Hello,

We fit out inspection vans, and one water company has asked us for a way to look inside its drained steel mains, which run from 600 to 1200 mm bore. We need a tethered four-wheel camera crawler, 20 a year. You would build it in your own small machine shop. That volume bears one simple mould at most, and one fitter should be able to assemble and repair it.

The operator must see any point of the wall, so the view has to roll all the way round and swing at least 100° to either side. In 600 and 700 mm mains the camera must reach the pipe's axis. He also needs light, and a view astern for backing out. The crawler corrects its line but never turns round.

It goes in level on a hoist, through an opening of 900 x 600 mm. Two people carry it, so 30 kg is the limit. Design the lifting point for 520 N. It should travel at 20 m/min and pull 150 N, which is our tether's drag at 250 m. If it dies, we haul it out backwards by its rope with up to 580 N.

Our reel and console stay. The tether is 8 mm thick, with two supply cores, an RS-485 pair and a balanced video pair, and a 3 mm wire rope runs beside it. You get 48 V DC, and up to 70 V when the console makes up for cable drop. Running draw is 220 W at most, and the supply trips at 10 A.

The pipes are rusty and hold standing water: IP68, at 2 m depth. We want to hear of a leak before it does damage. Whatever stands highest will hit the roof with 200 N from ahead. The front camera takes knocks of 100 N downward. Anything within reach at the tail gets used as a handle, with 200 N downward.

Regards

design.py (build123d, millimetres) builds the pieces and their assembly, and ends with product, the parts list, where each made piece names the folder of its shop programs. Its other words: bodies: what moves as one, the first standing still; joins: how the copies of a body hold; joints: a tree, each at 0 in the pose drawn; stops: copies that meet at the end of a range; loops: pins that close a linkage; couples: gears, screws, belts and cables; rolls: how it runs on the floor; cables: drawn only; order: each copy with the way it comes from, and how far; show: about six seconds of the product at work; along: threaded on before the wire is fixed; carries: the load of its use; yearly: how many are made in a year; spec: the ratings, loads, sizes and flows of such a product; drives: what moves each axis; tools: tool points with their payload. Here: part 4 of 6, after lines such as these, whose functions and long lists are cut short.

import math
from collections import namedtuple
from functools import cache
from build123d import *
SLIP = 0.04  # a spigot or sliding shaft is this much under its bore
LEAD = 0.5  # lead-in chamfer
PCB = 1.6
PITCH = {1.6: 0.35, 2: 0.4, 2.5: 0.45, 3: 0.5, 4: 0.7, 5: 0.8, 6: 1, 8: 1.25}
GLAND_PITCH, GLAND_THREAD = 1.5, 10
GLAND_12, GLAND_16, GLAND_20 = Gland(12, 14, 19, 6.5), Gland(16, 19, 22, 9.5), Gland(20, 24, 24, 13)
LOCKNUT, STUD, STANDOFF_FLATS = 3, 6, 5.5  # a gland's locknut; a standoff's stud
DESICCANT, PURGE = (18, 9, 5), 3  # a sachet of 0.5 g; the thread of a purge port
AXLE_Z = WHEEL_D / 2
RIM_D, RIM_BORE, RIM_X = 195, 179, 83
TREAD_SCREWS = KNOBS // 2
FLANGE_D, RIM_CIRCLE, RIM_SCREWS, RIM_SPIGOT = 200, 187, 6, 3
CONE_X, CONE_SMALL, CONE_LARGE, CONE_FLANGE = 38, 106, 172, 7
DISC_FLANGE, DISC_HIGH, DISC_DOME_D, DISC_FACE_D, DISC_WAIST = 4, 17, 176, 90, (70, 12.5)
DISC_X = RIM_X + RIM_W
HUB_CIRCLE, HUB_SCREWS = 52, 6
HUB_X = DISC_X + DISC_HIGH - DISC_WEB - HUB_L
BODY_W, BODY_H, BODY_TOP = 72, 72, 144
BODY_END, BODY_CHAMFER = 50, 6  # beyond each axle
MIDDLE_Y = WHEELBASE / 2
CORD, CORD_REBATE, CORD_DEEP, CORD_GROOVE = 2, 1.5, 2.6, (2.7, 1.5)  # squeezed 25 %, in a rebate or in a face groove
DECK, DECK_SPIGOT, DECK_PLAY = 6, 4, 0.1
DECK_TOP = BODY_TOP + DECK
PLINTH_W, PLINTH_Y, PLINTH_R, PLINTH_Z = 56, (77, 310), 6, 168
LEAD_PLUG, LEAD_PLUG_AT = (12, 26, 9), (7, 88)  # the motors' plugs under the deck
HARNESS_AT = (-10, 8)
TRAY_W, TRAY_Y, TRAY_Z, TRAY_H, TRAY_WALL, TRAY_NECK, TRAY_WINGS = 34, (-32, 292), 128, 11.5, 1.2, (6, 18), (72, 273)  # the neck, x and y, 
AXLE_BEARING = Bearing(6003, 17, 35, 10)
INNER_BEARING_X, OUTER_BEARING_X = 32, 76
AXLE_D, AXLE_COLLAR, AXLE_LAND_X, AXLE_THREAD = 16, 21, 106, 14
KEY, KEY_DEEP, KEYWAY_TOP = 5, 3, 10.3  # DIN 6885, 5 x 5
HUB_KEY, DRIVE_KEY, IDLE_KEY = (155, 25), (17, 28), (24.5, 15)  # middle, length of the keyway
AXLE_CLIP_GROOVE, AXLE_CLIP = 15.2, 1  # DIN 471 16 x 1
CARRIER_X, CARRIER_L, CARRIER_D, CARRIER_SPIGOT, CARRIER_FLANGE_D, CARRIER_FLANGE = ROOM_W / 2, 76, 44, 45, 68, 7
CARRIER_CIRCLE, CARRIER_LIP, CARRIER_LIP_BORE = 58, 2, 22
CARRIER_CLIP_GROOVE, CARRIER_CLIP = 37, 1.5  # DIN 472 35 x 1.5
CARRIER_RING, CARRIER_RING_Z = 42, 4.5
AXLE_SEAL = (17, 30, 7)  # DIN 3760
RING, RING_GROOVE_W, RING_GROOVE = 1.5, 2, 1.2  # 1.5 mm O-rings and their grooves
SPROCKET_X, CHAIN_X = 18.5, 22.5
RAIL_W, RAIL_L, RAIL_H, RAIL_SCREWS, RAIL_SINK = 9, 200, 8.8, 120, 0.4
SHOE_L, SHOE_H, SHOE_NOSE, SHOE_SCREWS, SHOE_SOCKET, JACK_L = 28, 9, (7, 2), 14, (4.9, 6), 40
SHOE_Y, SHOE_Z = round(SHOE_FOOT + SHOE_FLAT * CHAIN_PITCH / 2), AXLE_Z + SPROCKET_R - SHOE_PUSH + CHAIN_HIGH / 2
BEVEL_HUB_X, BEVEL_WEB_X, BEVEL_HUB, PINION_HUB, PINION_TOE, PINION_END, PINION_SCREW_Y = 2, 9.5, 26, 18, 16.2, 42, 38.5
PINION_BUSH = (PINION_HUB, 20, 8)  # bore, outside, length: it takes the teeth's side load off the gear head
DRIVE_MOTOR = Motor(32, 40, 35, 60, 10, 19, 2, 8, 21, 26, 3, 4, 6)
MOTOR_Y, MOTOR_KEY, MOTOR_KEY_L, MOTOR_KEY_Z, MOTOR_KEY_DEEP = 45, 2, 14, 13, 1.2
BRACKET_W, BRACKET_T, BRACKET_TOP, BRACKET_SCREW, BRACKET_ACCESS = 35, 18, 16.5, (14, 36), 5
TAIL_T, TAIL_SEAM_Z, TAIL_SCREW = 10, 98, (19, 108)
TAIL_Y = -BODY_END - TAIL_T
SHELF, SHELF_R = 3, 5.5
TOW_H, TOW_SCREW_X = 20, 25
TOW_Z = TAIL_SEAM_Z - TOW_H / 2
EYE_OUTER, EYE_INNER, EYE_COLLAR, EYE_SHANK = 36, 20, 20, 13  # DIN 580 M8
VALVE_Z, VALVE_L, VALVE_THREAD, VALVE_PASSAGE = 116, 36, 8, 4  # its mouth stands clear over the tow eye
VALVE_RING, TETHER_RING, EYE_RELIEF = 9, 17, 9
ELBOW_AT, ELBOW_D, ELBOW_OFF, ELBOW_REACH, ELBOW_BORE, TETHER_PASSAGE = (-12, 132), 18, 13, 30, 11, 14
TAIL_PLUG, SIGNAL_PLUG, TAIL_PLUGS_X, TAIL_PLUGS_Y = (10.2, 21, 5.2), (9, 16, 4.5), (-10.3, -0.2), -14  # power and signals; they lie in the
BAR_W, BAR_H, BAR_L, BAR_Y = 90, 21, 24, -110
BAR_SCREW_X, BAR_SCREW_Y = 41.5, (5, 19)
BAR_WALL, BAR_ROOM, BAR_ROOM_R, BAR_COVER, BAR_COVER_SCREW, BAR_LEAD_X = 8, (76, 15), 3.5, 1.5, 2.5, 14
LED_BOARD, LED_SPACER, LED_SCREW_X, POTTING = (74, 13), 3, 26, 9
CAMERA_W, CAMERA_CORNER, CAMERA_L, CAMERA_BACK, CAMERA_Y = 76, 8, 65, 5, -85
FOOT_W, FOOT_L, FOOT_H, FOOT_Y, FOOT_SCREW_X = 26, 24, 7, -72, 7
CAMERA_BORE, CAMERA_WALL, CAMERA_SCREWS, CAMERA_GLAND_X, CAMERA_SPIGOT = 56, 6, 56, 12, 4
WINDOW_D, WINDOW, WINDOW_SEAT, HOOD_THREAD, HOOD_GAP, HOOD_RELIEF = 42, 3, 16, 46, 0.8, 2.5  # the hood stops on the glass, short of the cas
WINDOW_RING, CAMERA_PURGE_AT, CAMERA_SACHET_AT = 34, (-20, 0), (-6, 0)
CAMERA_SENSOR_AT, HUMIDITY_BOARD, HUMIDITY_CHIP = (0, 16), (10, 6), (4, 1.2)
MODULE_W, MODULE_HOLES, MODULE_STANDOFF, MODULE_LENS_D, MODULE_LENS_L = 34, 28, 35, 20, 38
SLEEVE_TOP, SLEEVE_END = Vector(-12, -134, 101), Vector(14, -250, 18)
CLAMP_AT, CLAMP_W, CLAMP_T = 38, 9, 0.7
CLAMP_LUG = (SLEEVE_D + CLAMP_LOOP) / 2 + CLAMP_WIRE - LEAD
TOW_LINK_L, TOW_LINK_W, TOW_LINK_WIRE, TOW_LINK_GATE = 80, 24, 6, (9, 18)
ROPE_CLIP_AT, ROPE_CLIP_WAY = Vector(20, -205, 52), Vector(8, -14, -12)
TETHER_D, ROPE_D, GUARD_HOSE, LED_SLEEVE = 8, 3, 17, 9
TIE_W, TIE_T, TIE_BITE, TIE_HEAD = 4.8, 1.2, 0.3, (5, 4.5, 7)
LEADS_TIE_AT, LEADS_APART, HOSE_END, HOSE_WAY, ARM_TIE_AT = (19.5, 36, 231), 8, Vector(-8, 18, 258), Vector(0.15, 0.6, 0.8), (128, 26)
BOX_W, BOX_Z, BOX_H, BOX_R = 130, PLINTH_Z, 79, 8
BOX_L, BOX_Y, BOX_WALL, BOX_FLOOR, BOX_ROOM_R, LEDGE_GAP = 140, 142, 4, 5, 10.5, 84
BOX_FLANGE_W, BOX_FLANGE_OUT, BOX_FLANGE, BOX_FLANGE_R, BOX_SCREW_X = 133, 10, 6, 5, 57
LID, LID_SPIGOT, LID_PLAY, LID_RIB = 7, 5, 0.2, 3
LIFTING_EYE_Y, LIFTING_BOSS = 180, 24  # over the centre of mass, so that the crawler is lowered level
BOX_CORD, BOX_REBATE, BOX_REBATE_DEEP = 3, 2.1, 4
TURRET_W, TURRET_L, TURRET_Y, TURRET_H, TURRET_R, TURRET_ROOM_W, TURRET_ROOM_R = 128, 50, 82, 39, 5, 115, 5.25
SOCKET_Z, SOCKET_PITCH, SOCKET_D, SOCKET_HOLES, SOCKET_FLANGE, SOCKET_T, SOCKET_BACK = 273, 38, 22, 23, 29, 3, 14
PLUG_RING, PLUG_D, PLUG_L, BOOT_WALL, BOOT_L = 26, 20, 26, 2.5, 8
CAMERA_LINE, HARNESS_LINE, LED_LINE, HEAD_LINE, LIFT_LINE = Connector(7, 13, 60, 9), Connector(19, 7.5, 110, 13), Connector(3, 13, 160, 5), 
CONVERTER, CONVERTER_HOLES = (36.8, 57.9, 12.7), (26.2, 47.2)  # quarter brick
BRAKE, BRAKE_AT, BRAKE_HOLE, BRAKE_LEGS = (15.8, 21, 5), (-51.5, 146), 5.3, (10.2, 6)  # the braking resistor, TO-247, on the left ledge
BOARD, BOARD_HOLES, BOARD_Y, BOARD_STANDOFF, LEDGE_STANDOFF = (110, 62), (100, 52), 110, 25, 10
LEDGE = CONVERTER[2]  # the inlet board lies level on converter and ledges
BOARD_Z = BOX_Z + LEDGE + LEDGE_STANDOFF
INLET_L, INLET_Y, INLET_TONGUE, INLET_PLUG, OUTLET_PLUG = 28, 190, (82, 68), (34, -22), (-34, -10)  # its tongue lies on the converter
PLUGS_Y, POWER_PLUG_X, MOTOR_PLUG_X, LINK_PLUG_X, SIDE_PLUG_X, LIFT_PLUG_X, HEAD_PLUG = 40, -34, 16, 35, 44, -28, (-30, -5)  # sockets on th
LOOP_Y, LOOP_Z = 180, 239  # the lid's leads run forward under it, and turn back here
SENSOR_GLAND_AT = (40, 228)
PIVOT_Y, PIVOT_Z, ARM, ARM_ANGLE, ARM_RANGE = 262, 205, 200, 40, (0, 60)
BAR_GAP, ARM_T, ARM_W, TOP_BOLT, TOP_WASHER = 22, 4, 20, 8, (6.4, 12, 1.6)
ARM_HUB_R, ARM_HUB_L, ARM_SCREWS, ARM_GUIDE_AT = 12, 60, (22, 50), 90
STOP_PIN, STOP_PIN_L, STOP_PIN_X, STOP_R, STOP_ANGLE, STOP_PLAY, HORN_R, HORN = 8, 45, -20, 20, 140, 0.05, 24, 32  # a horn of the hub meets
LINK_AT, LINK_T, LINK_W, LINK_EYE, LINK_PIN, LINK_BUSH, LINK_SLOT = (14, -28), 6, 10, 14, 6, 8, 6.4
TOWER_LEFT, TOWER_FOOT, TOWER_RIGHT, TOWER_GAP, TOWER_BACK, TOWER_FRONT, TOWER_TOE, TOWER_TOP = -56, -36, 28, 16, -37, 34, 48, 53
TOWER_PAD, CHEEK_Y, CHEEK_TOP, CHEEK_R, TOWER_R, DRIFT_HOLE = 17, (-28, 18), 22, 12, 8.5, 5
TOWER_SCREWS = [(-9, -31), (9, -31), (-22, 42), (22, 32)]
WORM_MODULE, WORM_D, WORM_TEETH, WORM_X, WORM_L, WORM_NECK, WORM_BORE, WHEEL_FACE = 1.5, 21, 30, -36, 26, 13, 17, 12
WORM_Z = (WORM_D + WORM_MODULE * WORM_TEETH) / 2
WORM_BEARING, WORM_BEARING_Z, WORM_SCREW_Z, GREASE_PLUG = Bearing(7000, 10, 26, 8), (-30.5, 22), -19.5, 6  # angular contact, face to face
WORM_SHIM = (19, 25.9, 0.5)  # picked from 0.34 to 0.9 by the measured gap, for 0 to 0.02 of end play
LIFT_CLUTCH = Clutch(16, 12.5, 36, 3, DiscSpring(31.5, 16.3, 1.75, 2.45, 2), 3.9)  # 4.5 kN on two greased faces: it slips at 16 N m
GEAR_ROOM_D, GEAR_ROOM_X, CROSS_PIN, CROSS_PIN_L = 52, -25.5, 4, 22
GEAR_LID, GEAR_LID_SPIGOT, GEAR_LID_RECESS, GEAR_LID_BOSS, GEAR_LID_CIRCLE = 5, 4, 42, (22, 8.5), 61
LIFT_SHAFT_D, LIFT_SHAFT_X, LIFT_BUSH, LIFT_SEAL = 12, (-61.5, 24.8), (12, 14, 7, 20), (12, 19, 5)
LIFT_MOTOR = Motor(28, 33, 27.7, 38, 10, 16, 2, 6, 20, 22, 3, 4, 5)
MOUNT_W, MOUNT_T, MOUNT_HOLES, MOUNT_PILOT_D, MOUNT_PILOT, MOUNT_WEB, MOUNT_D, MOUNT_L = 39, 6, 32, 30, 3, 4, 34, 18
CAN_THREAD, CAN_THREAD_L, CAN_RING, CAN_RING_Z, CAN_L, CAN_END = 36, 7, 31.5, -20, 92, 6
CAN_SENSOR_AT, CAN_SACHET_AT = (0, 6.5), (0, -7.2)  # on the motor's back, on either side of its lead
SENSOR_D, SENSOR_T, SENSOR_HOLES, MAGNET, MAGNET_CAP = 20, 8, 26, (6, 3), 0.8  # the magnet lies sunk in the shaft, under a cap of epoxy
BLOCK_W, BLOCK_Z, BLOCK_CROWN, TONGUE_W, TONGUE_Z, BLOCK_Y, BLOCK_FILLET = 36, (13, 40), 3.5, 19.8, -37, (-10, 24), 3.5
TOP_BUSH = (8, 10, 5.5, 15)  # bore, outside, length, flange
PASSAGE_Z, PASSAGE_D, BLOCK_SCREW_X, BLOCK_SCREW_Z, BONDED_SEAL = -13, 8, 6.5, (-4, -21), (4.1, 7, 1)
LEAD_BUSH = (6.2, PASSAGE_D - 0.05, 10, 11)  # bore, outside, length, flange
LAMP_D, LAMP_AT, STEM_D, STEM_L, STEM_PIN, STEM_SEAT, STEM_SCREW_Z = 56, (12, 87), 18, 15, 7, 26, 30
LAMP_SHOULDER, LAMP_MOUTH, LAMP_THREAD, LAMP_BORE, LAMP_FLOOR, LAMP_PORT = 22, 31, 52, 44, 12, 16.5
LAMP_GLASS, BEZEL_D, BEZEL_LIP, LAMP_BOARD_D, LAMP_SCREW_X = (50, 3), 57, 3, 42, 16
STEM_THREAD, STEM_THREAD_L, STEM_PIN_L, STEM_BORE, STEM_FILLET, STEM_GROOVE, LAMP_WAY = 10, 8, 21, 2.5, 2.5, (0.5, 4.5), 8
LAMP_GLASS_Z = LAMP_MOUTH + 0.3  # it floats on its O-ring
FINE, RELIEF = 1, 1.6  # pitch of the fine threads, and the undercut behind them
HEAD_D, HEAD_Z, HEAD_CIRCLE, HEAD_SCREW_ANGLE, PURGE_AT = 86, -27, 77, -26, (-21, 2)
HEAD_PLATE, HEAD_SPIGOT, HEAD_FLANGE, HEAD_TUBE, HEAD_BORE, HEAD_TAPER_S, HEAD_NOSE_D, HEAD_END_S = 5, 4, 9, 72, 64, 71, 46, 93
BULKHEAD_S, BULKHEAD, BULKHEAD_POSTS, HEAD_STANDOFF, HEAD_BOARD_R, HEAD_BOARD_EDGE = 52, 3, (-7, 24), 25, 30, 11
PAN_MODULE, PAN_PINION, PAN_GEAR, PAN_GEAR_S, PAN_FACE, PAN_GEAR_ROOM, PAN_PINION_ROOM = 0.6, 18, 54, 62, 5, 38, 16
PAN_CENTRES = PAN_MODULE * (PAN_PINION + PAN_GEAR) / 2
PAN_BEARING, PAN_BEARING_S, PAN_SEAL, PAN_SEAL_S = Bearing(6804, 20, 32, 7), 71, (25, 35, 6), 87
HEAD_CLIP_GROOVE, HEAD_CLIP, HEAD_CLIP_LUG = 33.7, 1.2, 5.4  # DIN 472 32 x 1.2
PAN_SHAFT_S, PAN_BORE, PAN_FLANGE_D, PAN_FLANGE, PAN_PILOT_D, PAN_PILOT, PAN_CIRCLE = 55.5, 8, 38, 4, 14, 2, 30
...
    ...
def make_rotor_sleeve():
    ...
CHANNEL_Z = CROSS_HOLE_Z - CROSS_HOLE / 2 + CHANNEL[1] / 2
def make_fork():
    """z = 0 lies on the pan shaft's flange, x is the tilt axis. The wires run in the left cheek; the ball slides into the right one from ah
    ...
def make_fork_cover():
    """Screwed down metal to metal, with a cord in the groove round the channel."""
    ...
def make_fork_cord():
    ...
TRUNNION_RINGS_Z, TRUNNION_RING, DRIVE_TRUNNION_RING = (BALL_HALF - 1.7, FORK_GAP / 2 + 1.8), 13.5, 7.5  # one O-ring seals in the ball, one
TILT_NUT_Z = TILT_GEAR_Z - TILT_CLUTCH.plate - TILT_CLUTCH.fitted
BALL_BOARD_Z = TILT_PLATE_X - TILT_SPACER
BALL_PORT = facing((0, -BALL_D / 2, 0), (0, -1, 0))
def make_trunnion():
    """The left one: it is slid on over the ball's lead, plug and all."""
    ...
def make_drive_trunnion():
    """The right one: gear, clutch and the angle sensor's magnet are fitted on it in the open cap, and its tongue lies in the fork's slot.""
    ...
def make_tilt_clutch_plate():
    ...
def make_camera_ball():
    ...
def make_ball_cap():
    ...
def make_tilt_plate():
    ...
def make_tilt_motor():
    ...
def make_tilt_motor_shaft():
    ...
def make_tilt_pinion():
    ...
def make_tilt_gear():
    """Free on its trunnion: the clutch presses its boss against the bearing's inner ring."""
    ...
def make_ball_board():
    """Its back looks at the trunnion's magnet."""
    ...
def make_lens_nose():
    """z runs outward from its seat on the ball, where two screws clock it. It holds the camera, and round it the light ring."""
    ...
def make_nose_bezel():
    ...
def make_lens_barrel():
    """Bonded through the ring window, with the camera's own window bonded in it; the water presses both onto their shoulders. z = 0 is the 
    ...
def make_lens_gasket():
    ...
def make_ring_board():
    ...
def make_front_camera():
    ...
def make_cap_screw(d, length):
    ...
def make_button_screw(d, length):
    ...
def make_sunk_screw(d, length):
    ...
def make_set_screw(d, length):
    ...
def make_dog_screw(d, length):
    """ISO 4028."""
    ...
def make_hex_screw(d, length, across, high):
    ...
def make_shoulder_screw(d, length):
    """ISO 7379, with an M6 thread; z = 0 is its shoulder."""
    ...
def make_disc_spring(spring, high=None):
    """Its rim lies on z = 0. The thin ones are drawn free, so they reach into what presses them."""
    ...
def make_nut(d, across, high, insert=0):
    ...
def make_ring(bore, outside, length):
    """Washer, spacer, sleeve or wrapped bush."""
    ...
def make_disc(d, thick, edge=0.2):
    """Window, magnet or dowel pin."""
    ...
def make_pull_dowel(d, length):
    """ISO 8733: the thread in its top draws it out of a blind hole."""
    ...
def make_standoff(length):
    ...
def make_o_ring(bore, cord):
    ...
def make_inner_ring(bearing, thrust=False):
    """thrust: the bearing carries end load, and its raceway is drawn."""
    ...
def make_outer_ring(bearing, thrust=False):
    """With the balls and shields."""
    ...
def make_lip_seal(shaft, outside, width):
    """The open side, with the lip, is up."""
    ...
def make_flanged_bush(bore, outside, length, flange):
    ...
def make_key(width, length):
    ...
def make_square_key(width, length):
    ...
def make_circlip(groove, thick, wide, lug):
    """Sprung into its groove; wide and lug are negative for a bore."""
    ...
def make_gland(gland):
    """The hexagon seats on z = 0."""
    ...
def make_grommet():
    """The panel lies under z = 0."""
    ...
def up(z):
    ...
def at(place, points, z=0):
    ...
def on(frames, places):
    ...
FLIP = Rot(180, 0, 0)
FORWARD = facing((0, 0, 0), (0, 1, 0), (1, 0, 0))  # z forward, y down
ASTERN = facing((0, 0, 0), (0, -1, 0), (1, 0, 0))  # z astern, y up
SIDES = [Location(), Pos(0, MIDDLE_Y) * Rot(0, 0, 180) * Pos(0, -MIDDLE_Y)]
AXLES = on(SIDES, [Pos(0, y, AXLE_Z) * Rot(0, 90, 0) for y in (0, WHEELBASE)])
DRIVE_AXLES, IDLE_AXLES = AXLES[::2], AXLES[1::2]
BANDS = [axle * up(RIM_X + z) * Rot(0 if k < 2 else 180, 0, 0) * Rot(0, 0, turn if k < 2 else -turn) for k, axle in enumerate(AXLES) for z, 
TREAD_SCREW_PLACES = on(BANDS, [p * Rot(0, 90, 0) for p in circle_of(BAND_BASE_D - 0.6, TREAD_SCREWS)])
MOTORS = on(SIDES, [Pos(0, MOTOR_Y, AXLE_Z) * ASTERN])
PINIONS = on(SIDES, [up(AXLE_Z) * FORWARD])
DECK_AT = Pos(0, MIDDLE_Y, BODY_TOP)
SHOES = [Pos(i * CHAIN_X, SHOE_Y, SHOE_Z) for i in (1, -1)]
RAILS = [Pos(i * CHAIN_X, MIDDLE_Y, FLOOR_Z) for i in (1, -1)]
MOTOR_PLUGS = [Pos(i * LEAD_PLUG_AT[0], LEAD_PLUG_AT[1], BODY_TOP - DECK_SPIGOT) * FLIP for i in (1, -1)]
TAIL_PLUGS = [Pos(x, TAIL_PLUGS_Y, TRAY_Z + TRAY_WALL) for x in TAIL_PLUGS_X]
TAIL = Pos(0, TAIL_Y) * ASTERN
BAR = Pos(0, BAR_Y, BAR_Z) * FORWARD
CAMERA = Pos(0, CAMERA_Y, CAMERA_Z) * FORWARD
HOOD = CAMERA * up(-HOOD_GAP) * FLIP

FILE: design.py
MODULE = CAMERA * up(CAMERA_L - CAMERA_SPIGOT - MODULE_STANDOFF) * Rot(0, 180, 0)
CAMERA_SENSOR = CAMERA * Pos(*CAMERA_SENSOR_AT, CAMERA_L - CAMERA_SPIGOT) * FLIP
SLEEVE_WAY = (SLEEVE_END - SLEEVE_TOP).normalized()
SLEEVE = facing(SLEEVE_TOP, SLEEVE_WAY, Vector(1, 0, 0).cross(SLEEVE_WAY))
EYE = Vector(0, TAIL_Y - EYE_OUTER / 2 - 0.2, TOW_Z)
PULL = ((SLEEVE * Pos(CLAMP_LUG, 0, CLAMP_AT)).position - EYE).normalized()
TOW_LINK = facing(EYE + PULL * ((EYE_INNER + TOW_LINK_L) / 2 - TOW_LINK_WIRE - 0.25), Vector(1, 0, 0).cross(PULL), PULL)

BOX = Pos(0, BOX_Y, BOX_Z)
POSTS = on([Pos(0, BOARD_Y, BOARD_Z)], grid_of(*BOARD_HOLES))
INLET = Pos(0, INLET_Y, BOX_Z + LEDGE)
RESISTOR = Pos(*BRAKE_AT, BOX_Z + LEDGE) * Rot(0, 0, 180)
CONTROL_Z = BOARD_Z + PCB + BOARD_STANDOFF
SOCKETS = [*[Pos(x, TURRET_Y, SOCKET_Z) * ASTERN for x in SOCKETS_X], *[Pos(x, TURRET_Y + TURRET_L, SOCKET_Z) * FORWARD for x in SOCKETS_X[::-2]]]
SENSOR_GLAND = Pos(SENSOR_GLAND_AT[0], BOX_Y + BOX_L / 2, SENSOR_GLAND_AT[1]) * FORWARD

PIVOT = Pos(0, PIVOT_Y, PIVOT_Z)
ACROSS = facing((0, 0, 0), (1, 0, 0), (0, 1, 0))  # z to the right, x forward
ARM_AT = PIVOT * ACROSS * Rot(0, 0, ARM_ANGLE)
ARM_FACES = [ARM_AT, ARM_AT * FLIP]
LINK = Pos(0, *LINK_AT) * ARM_AT
WORM = PIVOT * Pos(WORM_X, 0, WORM_Z) * ASTERN * Rot(0, 0, 90)
MOUNT = PIVOT * Pos(WORM_X, TOWER_FRONT, WORM_Z) * ASTERN
CAN_GLAND = MOUNT * up(-MOUNT_T - CAN_L) * FLIP
LIFT_MOTOR_AT = MOUNT * up(MOUNT_PILOT - MOUNT_WEB) * Rot(0, 0, 90)
LIFT_MOTOR_BACK = LIFT_MOTOR_AT * up(-LIFT_MOTOR.gear_l - LIFT_MOTOR.can_l - LIFT_MOTOR.encoder_l) * FLIP
GEAR_LID_AT = PIVOT * ACROSS * up(TOWER_LEFT) * FLIP
SENSOR = PIVOT * ACROSS * up(TOWER_RIGHT)
TOP = PIVOT * Pos(0, *polar(ARM, ARM_ANGLE))
LAMP = TOP * Pos(0, *LAMP_AT) * FORWARD

HEAD = TOP * Pos(0, BLOCK_Y[1], HEAD_Z) * FORWARD
PAN_MOTOR_AT = HEAD * Pos(PAN_CENTRES, 0, BULKHEAD_S)
HEAD_BOARD = HEAD * up(BULKHEAD_S - HEAD_STANDOFF) * FLIP
FORK = HEAD * up(FORK_S)
CHEEK = FORK * facing((-FORK_W / 2, 0, 0), (-1, 0, 0), (0, -1, 0))
BALL = FORK * facing((0, 0, THROW), (1, 0, 0), (0, 0, 1))
TILT_MOTOR_AT = BALL * Pos(-TILT_CENTRES, 0, TILT_PLATE_X)
BALL_BOARD = BALL * up(BALL_BOARD_Z) * FLIP
NOSE = BALL * facing((NOSE_SEAT, 0, 0), (1, 0, 0), (0, 1, 0))


def key_seat(radius, middle):
    return facing((radius, 0, middle), (1, 0, 0), (0, 0, 1))


def sprung(place, clutch):
    """The places of a clutch's springs; place is the gear's face, and its z points away from the gear."""
    return [place * up(clutch.plate + k * clutch.spring.thick) for k in range(clutch.spring.nested)]


if __name__ == "__main__":
    drive_axle, idle_axle, carrier, sprocket, chain, shoe = make_drive_axle(), make_idle_axle(), make_bearing_carrier(), make_sprocket(), make_chain(), make_chain_shoe()
    bevel_wheel, bevel_pinion, bracket, motor, motor_shaft_ = make_bevel_wheel(), make_bevel_pinion(), make_motor_bracket(), make_drive_motor(), make_drive_motor_shaft()
    hub, drum, cone, disc, band = make_wheel_hub(), make_rim_drum(), make_hub_cone(), make_wheel_disc(), make_tread_band()
    lens, bar, rail, eye, motor_plug = make_led_lens(), make_lift_bar(), make_chain_rail(), make_eye_bolt(), make_motor_plug()
    cap, button, sunk, grub, ring, o_ring = (cache(f) for f in (make_cap_screw, make_button_screw, make_sunk_screw, make_set_screw, make_ring, make_o_ring))
    inner, outer, seal, bush, key, clip, standoff, nut, gland = (cache(f) for f in (make_inner_ring, make_outer_ring, make_lip_seal, make_flanged_bush, make_key, make_circlip, make_standoff, make_nut, make_gland))
    seal_x = CARRIER_X + CARRIER_L - CARRIER_LIP - AXLE_SEAL[2]
    assembly = Compound(children=[
        Pos(0, MIDDLE_Y, AXLE_Z) * make_body(),  # Body-1
        *[p * up(CARRIER_X) * carrier for p in AXLES],  # Bearing carrier
        *[p * up(CARRIER_X + CARRIER_RING_Z) * o_ring(CARRIER_RING, RING) for p in AXLES],  # Carrier O-ring
        *[p * cap(5, 14) for p in on(AXLES, circle_of(CARRIER_CIRCLE, 4, 45, BODY_W / 2 + CARRIER_FLANGE))],  # Carrier screw
        *[p * seal(*AXLE_SEAL) for p in on(AXLES, [up(seal_x), up(seal_x) * FLIP])],  # Axle seal
        *[p * inner(AXLE_BEARING) for p in on(AXLES, [up(INNER_BEARING_X), up(OUTER_BEARING_X)])],  # Axle bearing inner ring
        *[p * outer(AXLE_BEARING) for p in on(AXLES, [up(INNER_BEARING_X), up(OUTER_BEARING_X)])],  # Axle bearing outer ring
        *[p * up(INNER_BEARING_X - CARRIER_CLIP) * clip(CARRIER_CLIP_GROOVE, CARRIER_CLIP, -3.4, -5.4) for p in AXLES],  # Carrier circlip
        *[p * drive_axle for p in DRIVE_AXLES],  # Drive axle
        *[p * idle_axle for p in IDLE_AXLES],  # Idle axle
        *[p * key_seat(AXLE_D / 2 - KEY_DEEP, DRIVE_KEY[0]) * key(KEY, DRIVE_KEY[1]) for p in DRIVE_AXLES],  # Drive key
        *[p * key_seat(AXLE_D / 2 - KEY_DEEP, IDLE_KEY[0]) * make_square_key(KEY, IDLE_KEY[1] - KEY) for p in IDLE_AXLES],  # Idle key
        *[p * key_seat(AXLE_D / 2 - KEY_DEEP, HUB_KEY[0]) * key(KEY, HUB_KEY[1]) for p in AXLES],  # Hub key
        *[p * up(SPROCKET_X) * sprocket for p in AXLES],  # Sprocket
        *[p * bevel_wheel for p in DRIVE_AXLES],  # Bevel wheel
        *[p * up(x - AXLE_CLIP) * clip(AXLE_CLIP_GROOVE, AXLE_CLIP, 2.2, 3.7) for p, x in zip(AXLES, 2 * [BEVEL_HUB_X, SPROCKET_X])],  # Axle circlip
        *[DRIVE_AXLES[0] * up(i * CHAIN_X) * chain for i in (1, -1)],  # Chain
        *[p * rail for p in RAILS],  # Chain rail
        *[p * sunk(3, 14) for r in RAILS for p in at(r, RAIL_HOLES, RAIL_H - RAIL_SINK)],  # Rail screw
        *[p * motor for p in MOTORS],  # Drive motor
        *[p * motor_shaft_ for p in MOTORS],  # Drive motor shaft
        *[p * key_seat(DRIVE_MOTOR.shaft_d / 2 - MOTOR_KEY_DEEP, MOTOR_KEY_Z) * key(MOTOR_KEY, MOTOR_KEY_L) for p in MOTORS],  # Motor key
        *[p * bevel_pinion for p in PINIONS],  # Bevel pinion
        *[p * up(BRACKET_T - PINION_BUSH[2]) * ring(PINION_HUB + SLIP, *PINION_BUSH[1:]) for p in MOTORS],  # Pinion bush
        *[p * facing((0, -PINION_HUB / 2, PINION_SCREW_Y), (0, -1, 0)) * grub(4, 5) for p in PINIONS],  # Pinion set screw
        *[p * bracket for p in MOTORS],  # Motor bracket
        *[p * cap(3, 22) for p in on(MOTORS, motor_holes(DRIVE_MOTOR, BRACKET_T))],  # Motor screw
        *[p * cap(4, 50) for p in on(SIDES, [Pos(i * BRACKET_SCREW[0], BRACKET_SCREW[1], AXLE_Z + BRACKET_TOP) for i in (-1, 1)])],  # Bracket screw
        up(TRAY_Z) * make_lead_tray(),  # Lead tray-1
        *[p * button(3, 8) for p in at(up(TRAY_Z), TRAY_HOLES, TRAY_WALL)],  # Tray screw
        DECK_AT * make_deck(),  # Deck-1
        DECK_AT * up(-CORD_DEEP / 2) * make_deck_cord(),  # Deck cord-1
        *[p * cap(4, 12) for p in at(DECK_AT, DECK_SCREWS, DECK)],  # Deck screw
        *[p * shoe for p in SHOES],  # Chain shoe
        *[p * make_hex_screw(5, JACK_L, 8, 3.5) for s in SHOES for p in at(s, SHOE_HOLES, SHOE_H - SHOE_SOCKET[1] + JACK_L)],  # Jack screw
        *[p * nut(5, 8, 4.7) for s in SHOES for p in at(s, SHOE_HOLES, DECK_TOP - SHOE_Z)],  # Jack nut
        *[p * motor_plug for p in MOTOR_PLUGS],  # Motor plug
        *[p * up(LEAD_PLUG[2]) * button(3, 14) for p in MOTOR_PLUGS],  # Motor plug screw
        Pos(*HARNESS_AT, DECK_TOP) * gland(GLAND_20),  # Harness gland-1

        *[p * up(HUB_X) * hub for p in AXLES],  # Wheel hub
        *[p * up(CONE_X) * cone for p in AXLES],  # Hub cone
        *[p * up(RIM_X) * drum for p in AXLES],  # Rim drum
        *[p * up(DISC_X) * disc for p in AXLES],  # Wheel disc
        *[p * band for p in BANDS],  # Tread band
        *[p * button(4, 12) for p in TREAD_SCREW_PLACES],  # Tread screw
        *[p * FLIP * button(4, 16) for p in on(AXLES, circle_of(RIM_CIRCLE, RIM_SCREWS, 15, RIM_X - CONE_FLANGE))],  # Cone screw
        *[p * button(4, 12) for p in on(AXLES, circle_of(RIM_CIRCLE, RIM_SCREWS, 15, DISC_X + DISC_FLANGE))],  # Disc screw

        *[p * button(5, 14) for p in on(AXLES, circle_of(HUB_CIRCLE, HUB_SCREWS, 30, DISC_X + DISC_HIGH))],  # Hub screw
        *[p * up(DISC_X + DISC_HIGH) * button(8, 16) for p in AXLES],  # Axle screw

        Pos(0, -BODY_END, DECK_TOP) * make_tail_bracket(),  # Tail bracket-1
        TAIL * Pos(0, TOW_Z, -TAIL_T) * make_tow_block(),  # Tow block-1
        *[TAIL * Pos(i * x, z) * button(6, 20) for x, z in (TAIL_SCREW, (TOW_SCREW_X, TOW_Z)) for i in (-1, 1)],  # Tail screw
        TAIL * Pos(0, TOW_Z) * Rot(0, 0, 90) * eye,  # Tow eye-1
        TAIL * Pos(0, VALVE_Z) * make_fill_valve(),  # Fill valve-1
        TAIL * Pos(0, VALVE_Z, RING_GROOVE / 2 - TAIL_T) * o_ring(VALVE_RING, RING),  # Valve O-ring-1
        TAIL * Pos(*ELBOW_AT) * Rot(0, 0, 180) * make_elbow_gland(),  # Tether gland-1
        TAIL_PLUGS[0] * plug_pair(*TAIL_PLUG),  # Tail plug-1
        TAIL_PLUGS[1] * plug_pair(*SIGNAL_PLUG),  # Signal plug-1
        TAIL * Pos(*ELBOW_AT, RING_GROOVE / 2 - TAIL_T) * o_ring(TETHER_RING, RING),  # Tether O-ring-1
        BAR * make_led_housing(),  # LED housing-1
        *[p * FLIP * lens for p in at(BAR, [(x, 0) for x in LEDS_X])],  # LED lens
        *[p * ring(2.2, 4, LED_SPACER) for p in at(BAR, LED_BOARD_HOLES, BAR_WALL)],  # LED spacer
        BAR * up(BAR_WALL + LED_SPACER + PCB) * FLIP * make_led_board(),  # LED board-1
        *[p * cap(2, 8) for p in at(BAR, LED_BOARD_HOLES, BAR_WALL + LED_SPACER + PCB)],  # LED board screw
        BAR * up(BAR_WALL + LED_SPACER + PCB) * make_potting(),  # Potting-1
        BAR * up(BAR_L) * make_led_cover(),  # LED cover-1
        BAR * Pos(BAR_LEAD_X, 0, BAR_L + BAR_COVER) * make_grommet(),  # Grommet-1
        *[p * button(3, 6) for p in at(BAR, BAR_COVER_HOLES, BAR_L + BAR_COVER)],  # LED cover screw
        *[Pos(i * BAR_SCREW_X, BAR_Y + y, DECK_TOP) * button(3, 8) for i in (-1, 1) for y in BAR_SCREW_Y],  # LED bar screw
        Pos(0, FOOT_Y, DECK_TOP) * make_camera_foot(),  # Camera foot-1
        *[Pos(i * FOOT_SCREW_X, FOOT_Y, DECK_TOP - SHELF) * FLIP * button(4, 16) for i in (-1, 1)],  # Foot screw
        CAMERA * make_camera_case(),  # Camera case-1
        HOOD * make_lens_hood(),  # Lens hood-1
        HOOD * up(WINDOW_SEAT) * make_disc(WINDOW_D, WINDOW),  # Rear window-1
        HOOD * up(WINDOW_SEAT - CORD_GROOVE[1] / 2) * o_ring(WINDOW_RING, CORD),  # Window O-ring-1
        CAMERA * up(CAMERA_L) * make_camera_back(),  # Camera back-1
        CAMERA * up(CAMERA_L - CORD_DEEP / 2) * o_ring(CAMERA_BORE - 1, CORD),  # Camera O-ring-1
        *[p * button(4, 12) for p in on([CAMERA], grid_of(CAMERA_SCREWS, CAMERA_SCREWS, CAMERA_L + CAMERA_BACK))],  # Camera back screw
        CAMERA * Pos(CAMERA_GLAND_X, 0, CAMERA_L + CAMERA_BACK) * gland(GLAND_16),  # Camera gland-1
        *[p * standoff(MODULE_STANDOFF) for p in on([MODULE], grid_of(MODULE_HOLES, MODULE_HOLES, -MODULE_STANDOFF))],  # Camera standoff
        MODULE * make_rear_camera(),  # Rear camera-1
        MODULE * up(MODULE_LENS_L - 3) * make_rear_camera_lens(),  # Rear camera lens-1
        *[p * button(3, 6) for p in on([MODULE], grid_of(MODULE_HOLES, MODULE_HOLES, PCB))],  # Rear camera screw
        SLEEVE * make_tether_sleeve(),  # Tether sleeve-1
        SLEEVE * make_tether_collar(),  # Tether collar-1
        SLEEVE * make_tether_socket(),  # Tether socket-1
        SLEEVE * make_tether_plug(),  # Tether plug-1
        SLEEVE * up(CLAMP_AT) * make_sleeve_clamp(),  # Sleeve clamp-1
        TOW_LINK * make_tow_link(),  # Tow link-1
        facing(ROPE_CLIP_AT, ROPE_CLIP_WAY) * make_rope_clip(),  # Rope clip-1
        Pos(LEADS_TIE_AT) * make_cable_tie(CAMERA_LINE.cable, LEADS_APART + CAMERA_LINE.cable, 14),  # Leads tie-1
        facing(HOSE_END - HOSE_WAY * TIE_W / 2, HOSE_WAY, Vector(1, 0, 0).cross(HOSE_WAY)) * make_cable_tie(GUARD_HOSE, GUARD_HOSE, 0),  # Hose tie-1
        ARM_AT * facing((*ARM_TIE_AT, 0), (1, 0, 0), (0, 1, -0.2)) * make_cable_tie(HEAD_LINE.cable, HEAD_LINE.cable, 12),  # Arm tie-1

        BOX * make_box(),  # Box-1
        BOX * up(-CORD_GROOVE[1] / 2) * make_plinth_cord(),  # Plinth cord-1
        *[p * cap(5, 16) for p in at(BOX, BOX_FLOOR_SCREWS, BOX_FLOOR)],  # Floor screw
        BOX * make_converter(),  # Converter-1
        *[p * cap(3, 20) for p in on([BOX], grid_of(*CONVERTER_HOLES, CONVERTER[2] + PCB))],  # Converter screw
        RESISTOR * make_brake_resistor(),  # Brake resistor-1
        RESISTOR * up(BRAKE[2]) * button(3, 10),  # Resistor screw-1
        *[p * up(-LEDGE_STANDOFF) * standoff(LEDGE_STANDOFF) for p in POSTS],  # Ledge standoff
        INLET * make_inlet_board(),  # Inlet board-1
        *[p * button(3, 6) for p in at(INLET, INLET_HOLES, PCB)],  # Inlet screw
        Pos(0, BOARD_Y, BOARD_Z) * make_drive_board(),  # Drive board-1
        *[p * up(PCB) * standoff(BOARD_STANDOFF) for p in POSTS],  # Board standoff
        Pos(0, BOARD_Y, CONTROL_Z) * make_control_board(),  # Control board-1
        *[p * up(2 * PCB + BOARD_STANDOFF) * button(3, 6) for p in POSTS],  # Board screw
        BOX * up(BOX_H - BOX_REBATE_DEEP / 2) * make_box_cord(),  # Box cord-1
        BOX * up(BOX_H) * make_box_lid(),  # Box lid-1
        Pos(0, LIFTING_EYE_Y, BOX_Z + BOX_H + LID) * eye,  # Lifting eye-1
        *[p * button(4, 25) for p in at(BOX, LID_SCREWS, BOX_H + LID)],  # Lid screw
        *[p * FLIP * nut(4, 7, 3.2, 1.8) for p in at(BOX, LID_SCREWS[:2], BOX_H - BOX_FLANGE)],  # Lid nut
        *[p * button(3, 8) for p in on(SOCKETS, grid_of(SOCKET_HOLES, SOCKET_HOLES))],  # Socket screw
        SOCKETS[0] * make_socket(CAMERA_LINE),  # Camera socket-1
        SOCKETS[0] * make_plug(CAMERA_LINE),  # Camera plug-1
        SOCKETS[0] * up(PLUG_L) * make_plug_boot(CAMERA_LINE),  # Camera boot-1
        SOCKETS[1] * make_socket(HARNESS_LINE),  # Harness socket-1
        SOCKETS[1] * make_plug(HARNESS_LINE),  # Harness plug-1
        SOCKETS[1] * up(PLUG_L) * make_plug_boot(HARNESS_LINE),  # Harness boot-1
        SOCKETS[2] * make_socket(LED_LINE),  # LED socket-1
        SOCKETS[2] * make_plug(LED_LINE),  # LED plug-1
        SOCKETS[2] * up(PLUG_L) * make_plug_boot(LED_LINE),  # LED boot-1
        SOCKETS[3] * make_socket(HEAD_LINE),  # Head socket-1
        SOCKETS[3] * make_plug(HEAD_LINE),  # Head plug-1
        SOCKETS[3] * up(PLUG_L) * make_plug_boot(HEAD_LINE),  # Head boot-1
        SOCKETS[4] * make_socket(LIFT_LINE),  # Lift socket-1
        SOCKETS[4] * make_plug(LIFT_LINE),  # Lift plug-1
        SOCKETS[4] * up(PLUG_L) * make_plug_boot(LIFT_LINE),  # Lift boot-1
        *[p * gland(GLAND_12) for p in (SENSOR_GLAND, TOP * Pos(0, BLOCK_Y[0], PASSAGE_Z) * ASTERN, CAN_GLAND)],  # Lead gland
        SENSOR_GLAND * up(-BOX_WALL) * FLIP * nut(GLAND_12.thread, 15, LOCKNUT),  # Gland nut-1

        PIVOT * make_lift_housing(),  # Lift housing-1
        *[p * cap(5, 30) for p in at(PIVOT, TOWER_SCREWS, PLINTH_Z + TOWER_PAD - PIVOT_Z)],  # Lift housing screw
        PIVOT * Pos(WORM_X, -WORM_SCREW_Z, TOWER_TOP) * button(GREASE_PLUG, 6),  # Grease plug-1
        PIVOT * ACROSS * Pos(*polar(STOP_R, STOP_ANGLE), STOP_PIN_X) * make_pull_dowel(STOP_PIN, STOP_PIN_L),  # Stop pin-1
        MOUNT * make_motor_sleeve(),  # Motor sleeve-1
        MOUNT * up(RING_GROOVE_W / 2) * o_ring(MOUNT_PILOT_D, RING),  # Sleeve O-ring-1
        MOUNT * up(CAN_RING_Z) * o_ring(CAN_RING, RING),  # Can O-ring-1
        MOUNT * up(-MOUNT_T) * make_motor_can(),  # Motor can-1
        *[p * FLIP * cap(3, 12) for p in on([MOUNT], grid_of(MOUNT_HOLES, MOUNT_HOLES, -MOUNT_T))],  # Sleeve screw
        LIFT_MOTOR_AT * make_lift_motor(),  # Lift motor-1
        LIFT_MOTOR_AT * make_lift_motor_shaft(),  # Lift motor shaft-1
        *[p * sunk(3, 8) for p in on([MOUNT], motor_holes(LIFT_MOTOR, MOUNT_PILOT))],  # Lift motor screw
        WORM * make_worm(),  # Worm-1
        WORM * facing((WORM_NECK / 2, 0, WORM_SCREW_Z), (1, 0, 0)) * grub(4, 4),  # Worm set screw-1
        *[WORM * up(z) * inner(WORM_BEARING, True) for z in WORM_BEARING_Z],  # Worm bearing inner ring
        *[WORM * up(z) * outer(WORM_BEARING, True) for z in WORM_BEARING_Z],  # Worm bearing outer ring
        MOUNT * up(MOUNT_PILOT) * ring(*WORM_SHIM),  # Worm shim-1
        PIVOT * ACROSS * up(WORM_X) * Rot(0, 0, 90 + 180 / WORM_TEETH) * make_worm_wheel(),  # Worm wheel-1
        ARM_AT * up(CLUTCH_PLATE_X) * FLIP * make_lift_clutch_plate(),  # Lift clutch plate-1
        *[p * make_disc_spring(LIFT_CLUTCH.spring, LIFT_CLUTCH.fitted - LIFT_CLUTCH.spring.thick) for p in sprung(ARM_AT * up(CLUTCH_PLATE_X) * FLIP, LIFT_CLUTCH)],  # Lift clutch spring
        ARM_AT * up(CLUTCH_NUT_X) * FLIP * make_clutch_nut(),  # Lift clutch nut-1
        ARM_AT * make_lift_shaft(),  # Lift shaft-1
        ARM_AT * facing((0, -CROSS_PIN_L / 2, 0), (0, 1, 0)) * make_disc(CROSS_PIN, CROSS_PIN_L, 0.4),  # Cross pin-1
        ARM_AT * up(MAGNET_X) * make_disc(*MAGNET),  # Magnet-1
        ARM_AT * up(MAGNET_X + MAGNET[1]) * make_disc(MAGNET[0] + 0.1, MAGNET_CAP, 0.05),  # Magnet cap-1
        PIVOT * ACROSS * up(GEAR_ROOM_X + LEAD) * seal(*LIFT_SEAL),  # Lift seal-1
        *[p * FLIP * bush(*LIFT_BUSH) for p in (GEAR_LID_AT, PIVOT * ACROSS * up(TOWER_GAP))],  # Lift bush
        GEAR_LID_AT * make_gear_lid(),  # Gear lid-1
        GEAR_LID_AT * up(-RING_GROOVE_W / 2) * o_ring(GEAR_ROOM_D, RING),  # Gear lid O-ring-1
        *[p * cap(3, 10) for p in on([GEAR_LID_AT], circle_of(GEAR_LID_CIRCLE, 4, 45, GEAR_LID))],  # Gear lid screw
        SENSOR * make_angle_sensor(),  # Angle sensor-1
        *[SENSOR * Pos(i * SENSOR_HOLES / 2, 0, 2.5) * cap(3, 8) for i in (-1, 1)],  # Sensor screw
        ARM_AT * make_arm_hub(),  # Arm hub-1
        *[p * up(BAR_GAP / 2) * bar for p in ARM_FACES],  # Lift bar
        ARM_AT * facing((ARM_GUIDE_AT, 0, 0), (1, 0, 0), (0, 0, -1)) * make_cable_guide(),  # Cable guide-1
        *[p * sunk(4, 12) for p in on(ARM_FACES, [Pos(x, 0, BAR_GAP / 2 + ARM_T) for x in (*ARM_SCREWS, ARM_GUIDE_AT)])],  # Bar screw
        ARM_FACES[1] * Pos(ARM, 0, -BAR_GAP / 2 - ARM_T) * make_shoulder_screw(TOP_BOLT, BAR_GAP + 2 * ARM_T),  # Top bolt-1
        ARM_FACES[0] * Pos(ARM, 0, BAR_GAP / 2 + ARM_T) * ring(*TOP_WASHER),  # Top washer-1
        ARM_FACES[0] * Pos(ARM, 0, BAR_GAP / 2 + ARM_T + TOP_WASHER[2]) * nut(6, 10, 5.2, 1.8),  # Top nut-1
        LINK * up(-LINK_T / 2) * make_level_link(),  # Level link-1
        *[LINK * Pos(x, 0, -LINK_T / 2) * ring(LINK_PIN + SLIP, LINK_BUSH, LINK_T) for x in (0, ARM)],  # Link bush
        LINK * up(1 - TOWER_GAP) * make_pull_dowel(LINK_PIN, 40),  # Lower link pin-1
        LINK * Pos(ARM, 0, -10) * make_disc(LINK_PIN, 20, 0.6),  # Upper link pin-1
        TOP * make_top_block(),  # Top block-1
        *[p * Pos(ARM, 0, TONGUE_W / 2) * bush(*TOP_BUSH) for p in ARM_FACES],  # Top bush

        TOP * Pos(0, LAMP_AT[0], LAMP_AT[1] - STEM_SEAT) * make_lamp_stem(),  # Lamp stem-1
        TOP * facing((STEM_GROOVE[0] - STEM_PIN / 2 - 20, LAMP_AT[0], STEM_SCREW_Z), (-1, 0, 0)) * grub(4, 20),  # Stem set screw-1
        LAMP * make_lamp_shell(),  # Lamp shell-1
        LAMP * facing((0, -LAMP_D / 2, LAMP_PORT), (0, -1, 0)) * button(5, 6),  # Test port screw-1
        LAMP * up(LAMP_FLOOR) * make_lamp_board(),  # Lamp board-1
        *[p * button(2.5, 6) for p in at(LAMP, LAMP_BOARD_HOLES, LAMP_FLOOR + PCB)],  # Lamp board screw
        LAMP * up(LAMP_GLASS_Z - RING_GROOVE / 2) * o_ring(LAMP_BORE + 1, RING),  # Lamp O-ring-1
        LAMP * up(LAMP_GLASS_Z) * make_disc(*LAMP_GLASS),  # Lamp glass-1
        LAMP * make_lamp_bezel(),  # Lamp bezel-1

        HEAD * make_head_plate(),  # Head plate-1
        HEAD * Pos(0, HEAD_Z - PASSAGE_Z, HEAD_PLATE + HEAD_SPIGOT) * bush(*LEAD_BUSH),  # Lead bush-1
        HEAD * Pos(0, HEAD_Z - PASSAGE_Z, -RING_GROOVE / 2) * o_ring(PASSAGE_D + 1, RING),  # Block O-ring-1
        *[p * ring(*BONDED_SEAL) for p in at(HEAD, HEAD_BLOCK_HOLES, HEAD_PLATE + HEAD_SPIGOT)],  # Block seal
        *[p * cap(4, 16) for p in at(HEAD, HEAD_BLOCK_HOLES, HEAD_PLATE + HEAD_SPIGOT + BONDED_SEAL[2])],  # Block screw
        *[p * button(PURGE, 6) for p in (HEAD * Pos(PURGE_AT) * FLIP, BALL * BALL_PORT, CAMERA * Pos(*CAMERA_PURGE_AT, CAMERA_L + CAMERA_BACK))],  # Purge screw
        *[p * make_desiccant() for p in (BALL * Pos(0, BALL_SACHET_Y, -BALL_ROOM), CAMERA * Pos(*CAMERA_SACHET_AT, CAMERA_L - CAMERA_SPIGOT) * Rot(180, 0, 90), LIFT_MOTOR_BACK * Pos(*CAN_SACHET_AT))],  # Desiccant
        *[p * make_humidity_sensor() for p in (CAMERA_SENSOR, LIFT_MOTOR_BACK * Pos(*CAN_SENSOR_AT))],  # Humidity sensor
        HEAD * make_head_housing(),  # Head housing-1
        HEAD * up(HEAD_PLATE + CORD_DEEP / 2) * o_ring(HEAD_BORE - 1, CORD),  # Head O-ring-1
        *[p * FLIP * button(3, 12) for p in on([HEAD], circle_of(HEAD_CIRCLE, 4, HEAD_SCREW_ANGLE))],  # Head screw
        HEAD * up(BULKHEAD_S) * make_bulkhead(),  # Bulkhead-1
        *[p * FLIP * standoff(HEAD_STANDOFF) for p in at(HEAD, BULKHEAD_HOLES, BULKHEAD_S)],  # Head standoff
        HEAD_BOARD * make_head_board(),  # Head board-1
        *[p * button(3, 6) for p in at(HEAD_BOARD, BULKHEAD_HOLES, PCB)],  # Head board screw
        PAN_MOTOR_AT * make_pan_motor(),  # Pan motor-1
        PAN_MOTOR_AT * make_pan_motor_shaft(),  # Pan motor shaft-1
        *[p * cap(2, 5) for p in on([PAN_MOTOR_AT], motor_holes(PAN_MOTOR, BULKHEAD))],  # Pan motor screw
        HEAD * Pos(PAN_CENTRES, 0, PAN_GEAR_S) * make_pan_pinion(),  # Pan pinion-1
        HEAD * up(BULKHEAD_S) * make_slip_ring(),  # Slip ring-1
        HEAD * up(BULKHEAD_S) * make_slip_ring_rotor(),  # Slip ring rotor-1
        HEAD * up(PAN_SHAFT_S + LEAD) * make_rotor_sleeve(),  # Rotor sleeve-1
        *[HEAD * Pos(0, j * SLIP_HOLES / 2, BULKHEAD_S - SLIP_FLANGE) * FLIP * cap(2, 5) for j in (-1, 1)],  # Slip ring screw
        HEAD * make_pan_shaft(),  # Pan shaft-1
        HEAD * up(PAN_GEAR_S) * make_pan_gear(),  # Pan gear-1
        HEAD * up(PAN_GEAR_S) * FLIP * make_pan_clutch_plate(),  # Pan clutch plate-1
        *[p * make_disc_spring(PAN_CLUTCH.spring) for p in sprung(HEAD * up(PAN_GEAR_S) * FLIP, PAN_CLUTCH)],  # Pan clutch spring
        HEAD * up(PAN_NUT_S) * FLIP * nut(PAN_CLUTCH.seat, *PAN_NUT),  # Pan clutch nut-1
        HEAD * up(PAN_BEARING_S - HEAD_CLIP) * clip(HEAD_CLIP_GROOVE, HEAD_CLIP, -3.2, -HEAD_CLIP_LUG),  # Head circlip-1
        *[HEAD * up(PAN_BEARING_S + k * PAN_BEARING.width) * inner(PAN_BEARING) for k in (0, 1)],  # Pan bearing inner ring
        *[HEAD * up(PAN_BEARING_S + k * PAN_BEARING.width) * outer(PAN_BEARING) for k in (0, 1)],  # Pan bearing outer ring
        HEAD * up(PAN_SEAL_S) * seal(*PAN_SEAL),  # Pan seal-1

        FORK * make_fork(),  # Fork-1
        FORK * up(RING_GROOVE / 2) * o_ring(PAN_PILOT_D + 1, RING),  # Fork O-ring-1
        *[p * cap(3, 16) for p in on([FORK], circle_of(PAN_CIRCLE, 4, 45, FORK_BASE))],  # Fork screw

        CHEEK * Pos(0, FORK_PLUG_Z, -CHANNEL_DEEP) * plug_pair(*FORK_PLUG),  # Fork plug-1
        CHEEK * Pos(0, CHANNEL_Z, RING_GROOVE / 2) * make_fork_cord(),  # Fork cord-1
        CHEEK * make_fork_cover(),  # Fork cover-1
        *[p * button(2.5, 8) for p in at(CHEEK, COVER_HOLES, FORK_COVER)],  # Fork cover screw
        BALL * FLIP * make_trunnion(),  # Trunnion-1
        BALL * make_drive_trunnion(),  # Drive trunnion-1
        BALL * up(TRUNNION_SEAT) * ring(*TRUNNION_WASHER),  # Trunnion washer-1
        BALL * up(TRUNNION_SEAT + TRUNNION_WASHER[2]) * button(4, 8),  # Trunnion screw-1
        BALL * up(TRUNNION_TIP) * make_disc(*TILT_MAGNET),  # Tilt magnet-1
        BALL * Pos(-TILT_STOP_R, 0, FORK_W / 2) * make_dog_screw(*TILT_STOP),  # Tilt stop-1
        BALL * up(TRUNNION_RINGS_Z[0]) * o_ring(DRIVE_TRUNNION_RING, RING),  # Drive trunnion O-ring-1
        *[BALL * up(-z) * o_ring(TRUNNION_RING, RING) for z in TRUNNION_RINGS_Z],  # Trunnion O-ring
        BALL * up(BALL_ROOM) * inner(TILT_BEARING),  # Tilt bearing inner ring-1
        BALL * up(BALL_ROOM) * outer(TILT_BEARING),  # Tilt bearing outer ring-1
        BALL * FLIP * up(BALL_ROOM) * inner(TRUNNION_BEARING),  # Trunnion bearing inner ring-1
        BALL * FLIP * up(BALL_ROOM) * outer(TRUNNION_BEARING),  # Trunnion bearing outer ring-1
        BALL * up(TILT_GEAR_Z) * make_tilt_gear(),  # Tilt gear-1
        BALL * up(TILT_GEAR_Z) * FLIP * make_tilt_clutch_plate(),  # Tilt clutch plate-1
        *[p * make_disc_spring(TILT_CLUTCH.spring) for p in sprung(BALL * up(TILT_GEAR_Z) * FLIP, TILT_CLUTCH)],  # Tilt clutch spring
        BALL * up(TILT_NUT_Z) * FLIP * nut(TILT_CLUTCH.seat, *TILT_NUT),  # Tilt clutch nut-1
        BALL * make_camera_ball(),  # Camera ball-1
        BALL * make_ball_cap(),  # Ball cap-1
        BALL * up(BALL_SPLIT - RING_GROOVE_W / 2) * o_ring(BALL_BORE, RING),  # Ball O-ring-1
        *[p * cap(2.5, 8) for p in on([BALL], circle_of(CAP_CIRCLE, 4, 45, CAP_SCREW_SEAT))],  # Ball cap screw
        BALL * up(TILT_PLATE_X) * make_tilt_plate(),  # Tilt plate-1
        *[p * ring(2.2, 4, TILT_SPACER) for z in (TILT_PLATE_X + TILT_PLATE, BALL_BOARD_Z) for p in at(BALL, TILT_PLATE_HOLES, z)],  # Tilt spacer
        BALL_BOARD * make_ball_board(),  # Ball board-1
        *[p * cap(2, 16) for p in at(BALL_BOARD, TILT_PLATE_HOLES, PCB)],  # Tilt plate screw
        TILT_MOTOR_AT * make_tilt_motor(),  # Tilt motor-1
        TILT_MOTOR_AT * make_tilt_motor_shaft(),  # Tilt motor shaft-1
        *[p * sunk(1.6, 4) for p in at(BALL, TILT_MOTOR_HOLES, TILT_PLATE_X + TILT_PLATE)],  # Tilt motor screw
        BALL * Pos(-TILT_CENTRES, 0, TILT_GEAR_Z) * make_tilt_pinion(),  # Tilt pinion-1
        NOSE * make_lens_nose(),  # Lens nose-1
        NOSE * up(RING_GROOVE / 2) * o_ring(NOSE_RING, RING),  # Nose O-ring-1
        NOSE * up(NOSE_FLOOR) * make_ring_board(),  # Ring board-1
        *[p * cap(2, 12) for p in at(NOSE, NOSE_HOLES, NOSE_FLOOR + PCB)],  # Nose screw
        NOSE * up(NOSE_GLASS_Z - RING_GROOVE / 2) * o_ring(NOSE_BORE + 1, RING),  # Front O-ring-1
        NOSE * up(NOSE_GLASS_Z) * ring(BARREL_D, *NOSE_GLASS),  # Ring window-1
        NOSE * up(NOSE_GLASS_Z) * make_lens_barrel(),  # Lens barrel-1
        NOSE * up(NOSE_GLASS_Z + BARREL_STEP) * make_disc(*LENS_GLASS),  # Front window-1
        NOSE * up(NOSE_GLASS_Z - LENS_GASKET[2]) * make_lens_gasket(),  # Lens gasket-1
        NOSE * make_nose_bezel(),  # Nose bezel-1
        NOSE * up(NOSE_GLASS_Z - LENS_GAP) * make_front_camera(),  # Front camera-1
    ])


# ================================================================ words for the product
ALUMINIUM, STAINLESS, SHEET_STEEL, ACETAL, NITRILE = "aluminium 6061-T6", "stainless steel 303", "stainless steel 304", "acetal (POM)", "rubber NBR"
BRIGHT, BLACK, GREY, HARD_BLACK = "aluminium", "#1c1c20 paint", "#c9cad6 paint", "black anodised aluminium"


def made(name, material, finish, **words):
    return {name: {"folder": name.lower().replace(" ", "_"), "material": material, "finish": finish, **words}}


def bought(what, *names, **words):
    return {name: {"bought": what, **words} for name in names}


def fastener(what, *names):
    return bought(what, *names, material=SHEET_STEEL, finish="stainless steel")


def thread(male, d, start, end, pitch=None):
    return {"male": male, "d": d, "pitch": pitch or PITCH[d], "from": list(start), "to": list(end)}


def axial(male, d, start, end, pitch=None):
    return thread(male, d, (0, 0, start), (0, 0, end), pitch)


def holes(d, places, deep):
    return [thread(False, d, p.position, (p * up(-deep)).position) for p in places]


def motor_unit(name, what, grams, threads):
    return {**bought(what, name, material="steel", finish="steel", grams=grams, threads=threads), **bought(what, f"{name} shaft", material="steel", finish="steel")}


def bearing_unit(name, bearing):
    return bought(f"BEARING {bearing.number}", f"{name} bearing inner ring", f"{name} bearing outer ring")


def gland_unit(name, gland, grams):
    return bought(f"brass cable gland M{gland.thread} x 1.5, cable to {gland.cable} mm, IP68", name, material="brass", finish="nickel", grams=grams, threads=[axial(True, gland.thread, 0, -GLAND_THREAD, GLAND_PITCH)])


def standoff_unit(length, *names):
    return bought(f"male-female hexagon standoff M3 x {length} + {STUD}, 5.5 across flats, brass", *names, material="brass", finish="brass", grams=0.22 * length,
                  threads=[axial(True, 3, -1.5 * PITCH[3], -STUD), axial(False, 3, length, length - STUD)])


def seal_unit(name, sizes, grams):
    return bought("rotary shaft seal {} x {} x {}, type A, nbr".format(*sizes), name, material=NITRILE, finish="black rubber", grams=grams)


def key_unit(name, width, length, form="A", material="steel C45"):
    return bought(f"parallel key DIN6885 {form} {width} x {width} x {length}, {material}", name, material=material, finish="steel")


def magnet_unit(name, sizes):
    return bought("encoder magnet {} x {}, NdFeB, diametrically magnetised".format(*sizes), name, material="steel", finish="nickel")


def clip_unit(name, what):
    return bought(what, name, material="spring steel", finish="blackened steel", flexible=True)


def spring_unit(name, series, spring, newtons):
    return bought(f"disc spring {series}, {spring.outside} x {spring.bore} x {spring.thick}, {newtons} N", name, material="spring steel", finish="blackened steel", flexible=spring.thick < 0.8)


def connector_unit(name, line):
    kind = f"shell {SOCKET_D}, {line.pins} pins, key at {line.key} degrees, {line.amps} A, IP68"
    plug = f"circular cable plug, {kind}, with boot for {line.cable} mm cable"
    return {**bought(f"circular flange socket, {kind}, gas-tight, with gasket", f"{name} socket", material="aluminium", finish="nickel", grams=22,
                     threads=[axial(True, SOCKET_D, 3, 11, FINE), *holes(3, grid_of(SOCKET_HOLES, SOCKET_HOLES, -BOX_WALL), SOCKET_T)]),
            **bought(plug, f"{name} plug", material="aluminium", finish="nickel", grams=26, threads=[axial(False, SOCKET_D, 3, 11, FINE)]),
            **bought(plug, f"{name} boot", material="PVC", finish="black plastic", grams=2)}


def one(*names):
    return [f"{name}-1" for name in names]


def some(name, count, k=0):
    """The k-th set of count copies."""
    return [f"{name}-{k * count + n + 1}" for n in range(count)]


def point(place, x=0, y=0, z=0):
    return [round(c, 3) for c in (place * Pos(x, y, z)).position]


def way(place, x=0, y=0, z=1):
    return [round(c, 4) for c in (place * Pos(x, y, z)).position - place.position]


def put(copies, side=None, travel=30, **words):
    step = {"put": [copies] if isinstance(copies, str) else copies, **words}
    return {**step, "from": list(side), "travel": travel} if side else step


def group(name, *steps):
    return {"group": name, "steps": list(steps)}


def rings(name, n):
    return [f"{name} bearing inner ring-{n}", f"{name} bearing outer ring-{n}"]


def hinge(name, carrier, moves, place, axis, **words):
    return {"name": name, "type": "hinge", "on": carrier, "moves": moves, "at": point(place), "axis": list(axis), **words}


def lead(d, finish, *stations):
    """A cable through (body, place) or (body, place, direction); without a direction it runs on smoothly."""
    places = [Vector(*s[1]) for s in stations]
    ways = [Vector(*s[2]) if len(s) > 2 else (places[k + 1] - places[k]).normalized() + (places[k] - places[k - 1]).normalized() for k, s in enumerate(stations)]
    return {"d": d, "finish": finish, "through": [[s[0], [round(c, 2) for c in p], [round(c, 3) for c in w.normalized()]] for s, p, w in zip(stations, places, ways)]}


RIGHT, LEFT, AHEAD, BEHIND, ABOVE, BELOW = (1, 0, 0), (-1, 0, 0), (0, 1, 0), (0, -1, 0), (0, 0, 1), (0, 0, -1)
TETHER_CONNECTOR = "keyed inline cable connector, 21 mm, 6 pins, 13 A, IP68, with screwed coupling"
DRIVE_TOP, BOARD_TOP, PLUG_ROW, BOARD_EDGE, MATED = BOARD_Z + PCB, CONTROL_Z + PCB, BOARD_Y + PLUGS_Y, BOARD_Y + BOARD[1] / 2, 16.5
GLAND_MOUTH = DECK_TOP - GLAND_THREAD
LED_DROP = (("frame", point(SOCKETS[2], z=PLUG_L + BOOT_L), BEHIND), ("frame", (32, 33, 257), (-0.45, 0, -1)), ("frame", point(Pos(LEADS_TIE_AT), LEADS_APART / 2 + 2, 0, TIE_W), BELOW))
FORK_WIRES = ((0.8, "white plastic"), (-0.8, "red plastic"))


def service_loop(d, finish, socket, pin, out, back, *end):
    """From a pin (x, up) of a socket in the lid down into the box, forward under the lid at x = out, round and back at x = back, and on through the stations of end."""
    r, (x, y, z), inward = 3 * d, point(socket, z=-SOCKET_BACK), way(socket, z=-1)
    x, z, fall = x + pin[0], z + pin[1], y + r * inward[1]
    return lead(d, finish, ("frame", (x, y, z), inward), ("frame", (x, fall, z - r), BELOW), ("frame", (x, fall, LOOP_Z + r), BELOW), ("frame", (x, fall + r, LOOP_Z), AHEAD), ("frame", (out, LOOP_Y - 15, LOOP_Z), AHEAD),
                ("frame", (out, LOOP_Y, LOOP_Z), AHEAD), ("frame", ((out + back) / 2, LOOP_Y + math.hypot(r, (back - out) / 2), LOOP_Z - r), (back - out, 0, -2 * r)), ("frame", (back, LOOP_Y, LOOP_Z - 2 * r), BEHIND), *end)


def down_into(d, x, y, z, level):
    """The stations of a lead that comes from ahead at this level, and turns down into an upright plug."""
    return ("frame", (x, y + 3 * d, level), BEHIND), ("frame", (x, y, level - 3 * d), BELOW), ("frame", (x, y, z), BELOW)


def wheel_body(k):
    n, side = k + 1, k // 2 + 1
    shaft = [f"Idle axle-{side}", f"Idle key-{side}"] if k % 2 else [f"Drive axle-{side}", f"Drive key-{side}", f"Bevel wheel-{side}"]
    return [*shaft, *[f"{name}-{n}" for name in ("Hub key", "Sprocket", "Axle circlip", "Wheel hub", "Hub cone", "Rim drum", "Wheel disc", "Axle screw")], *some("Axle bearing inner ring", 2, k),
            *some("Tread band", 2, k), *some("Tread screw", 2 * TREAD_SCREWS, k), *some("Cone screw", RIM_SCREWS, k), *some("Disc screw", RIM_SCREWS, k), *some("Hub screw", HUB_SCREWS, k)]


def chain_steps(k):
    """The endless chain is laid round its two sprockets on the bench and lowered with them; their hubs enter the body's bores, and the axles are pushed through them."""
    return [group(f"chain {k + 1}", put(some("Sprocket", 2, k)), put(f"Chain-{k + 1}", in_place="wound")),
            put(f"@chain {k + 1}", path=[way(DRIVE_AXLES[k], z=-RAIL_W), [0, 0, BODY_H]])]
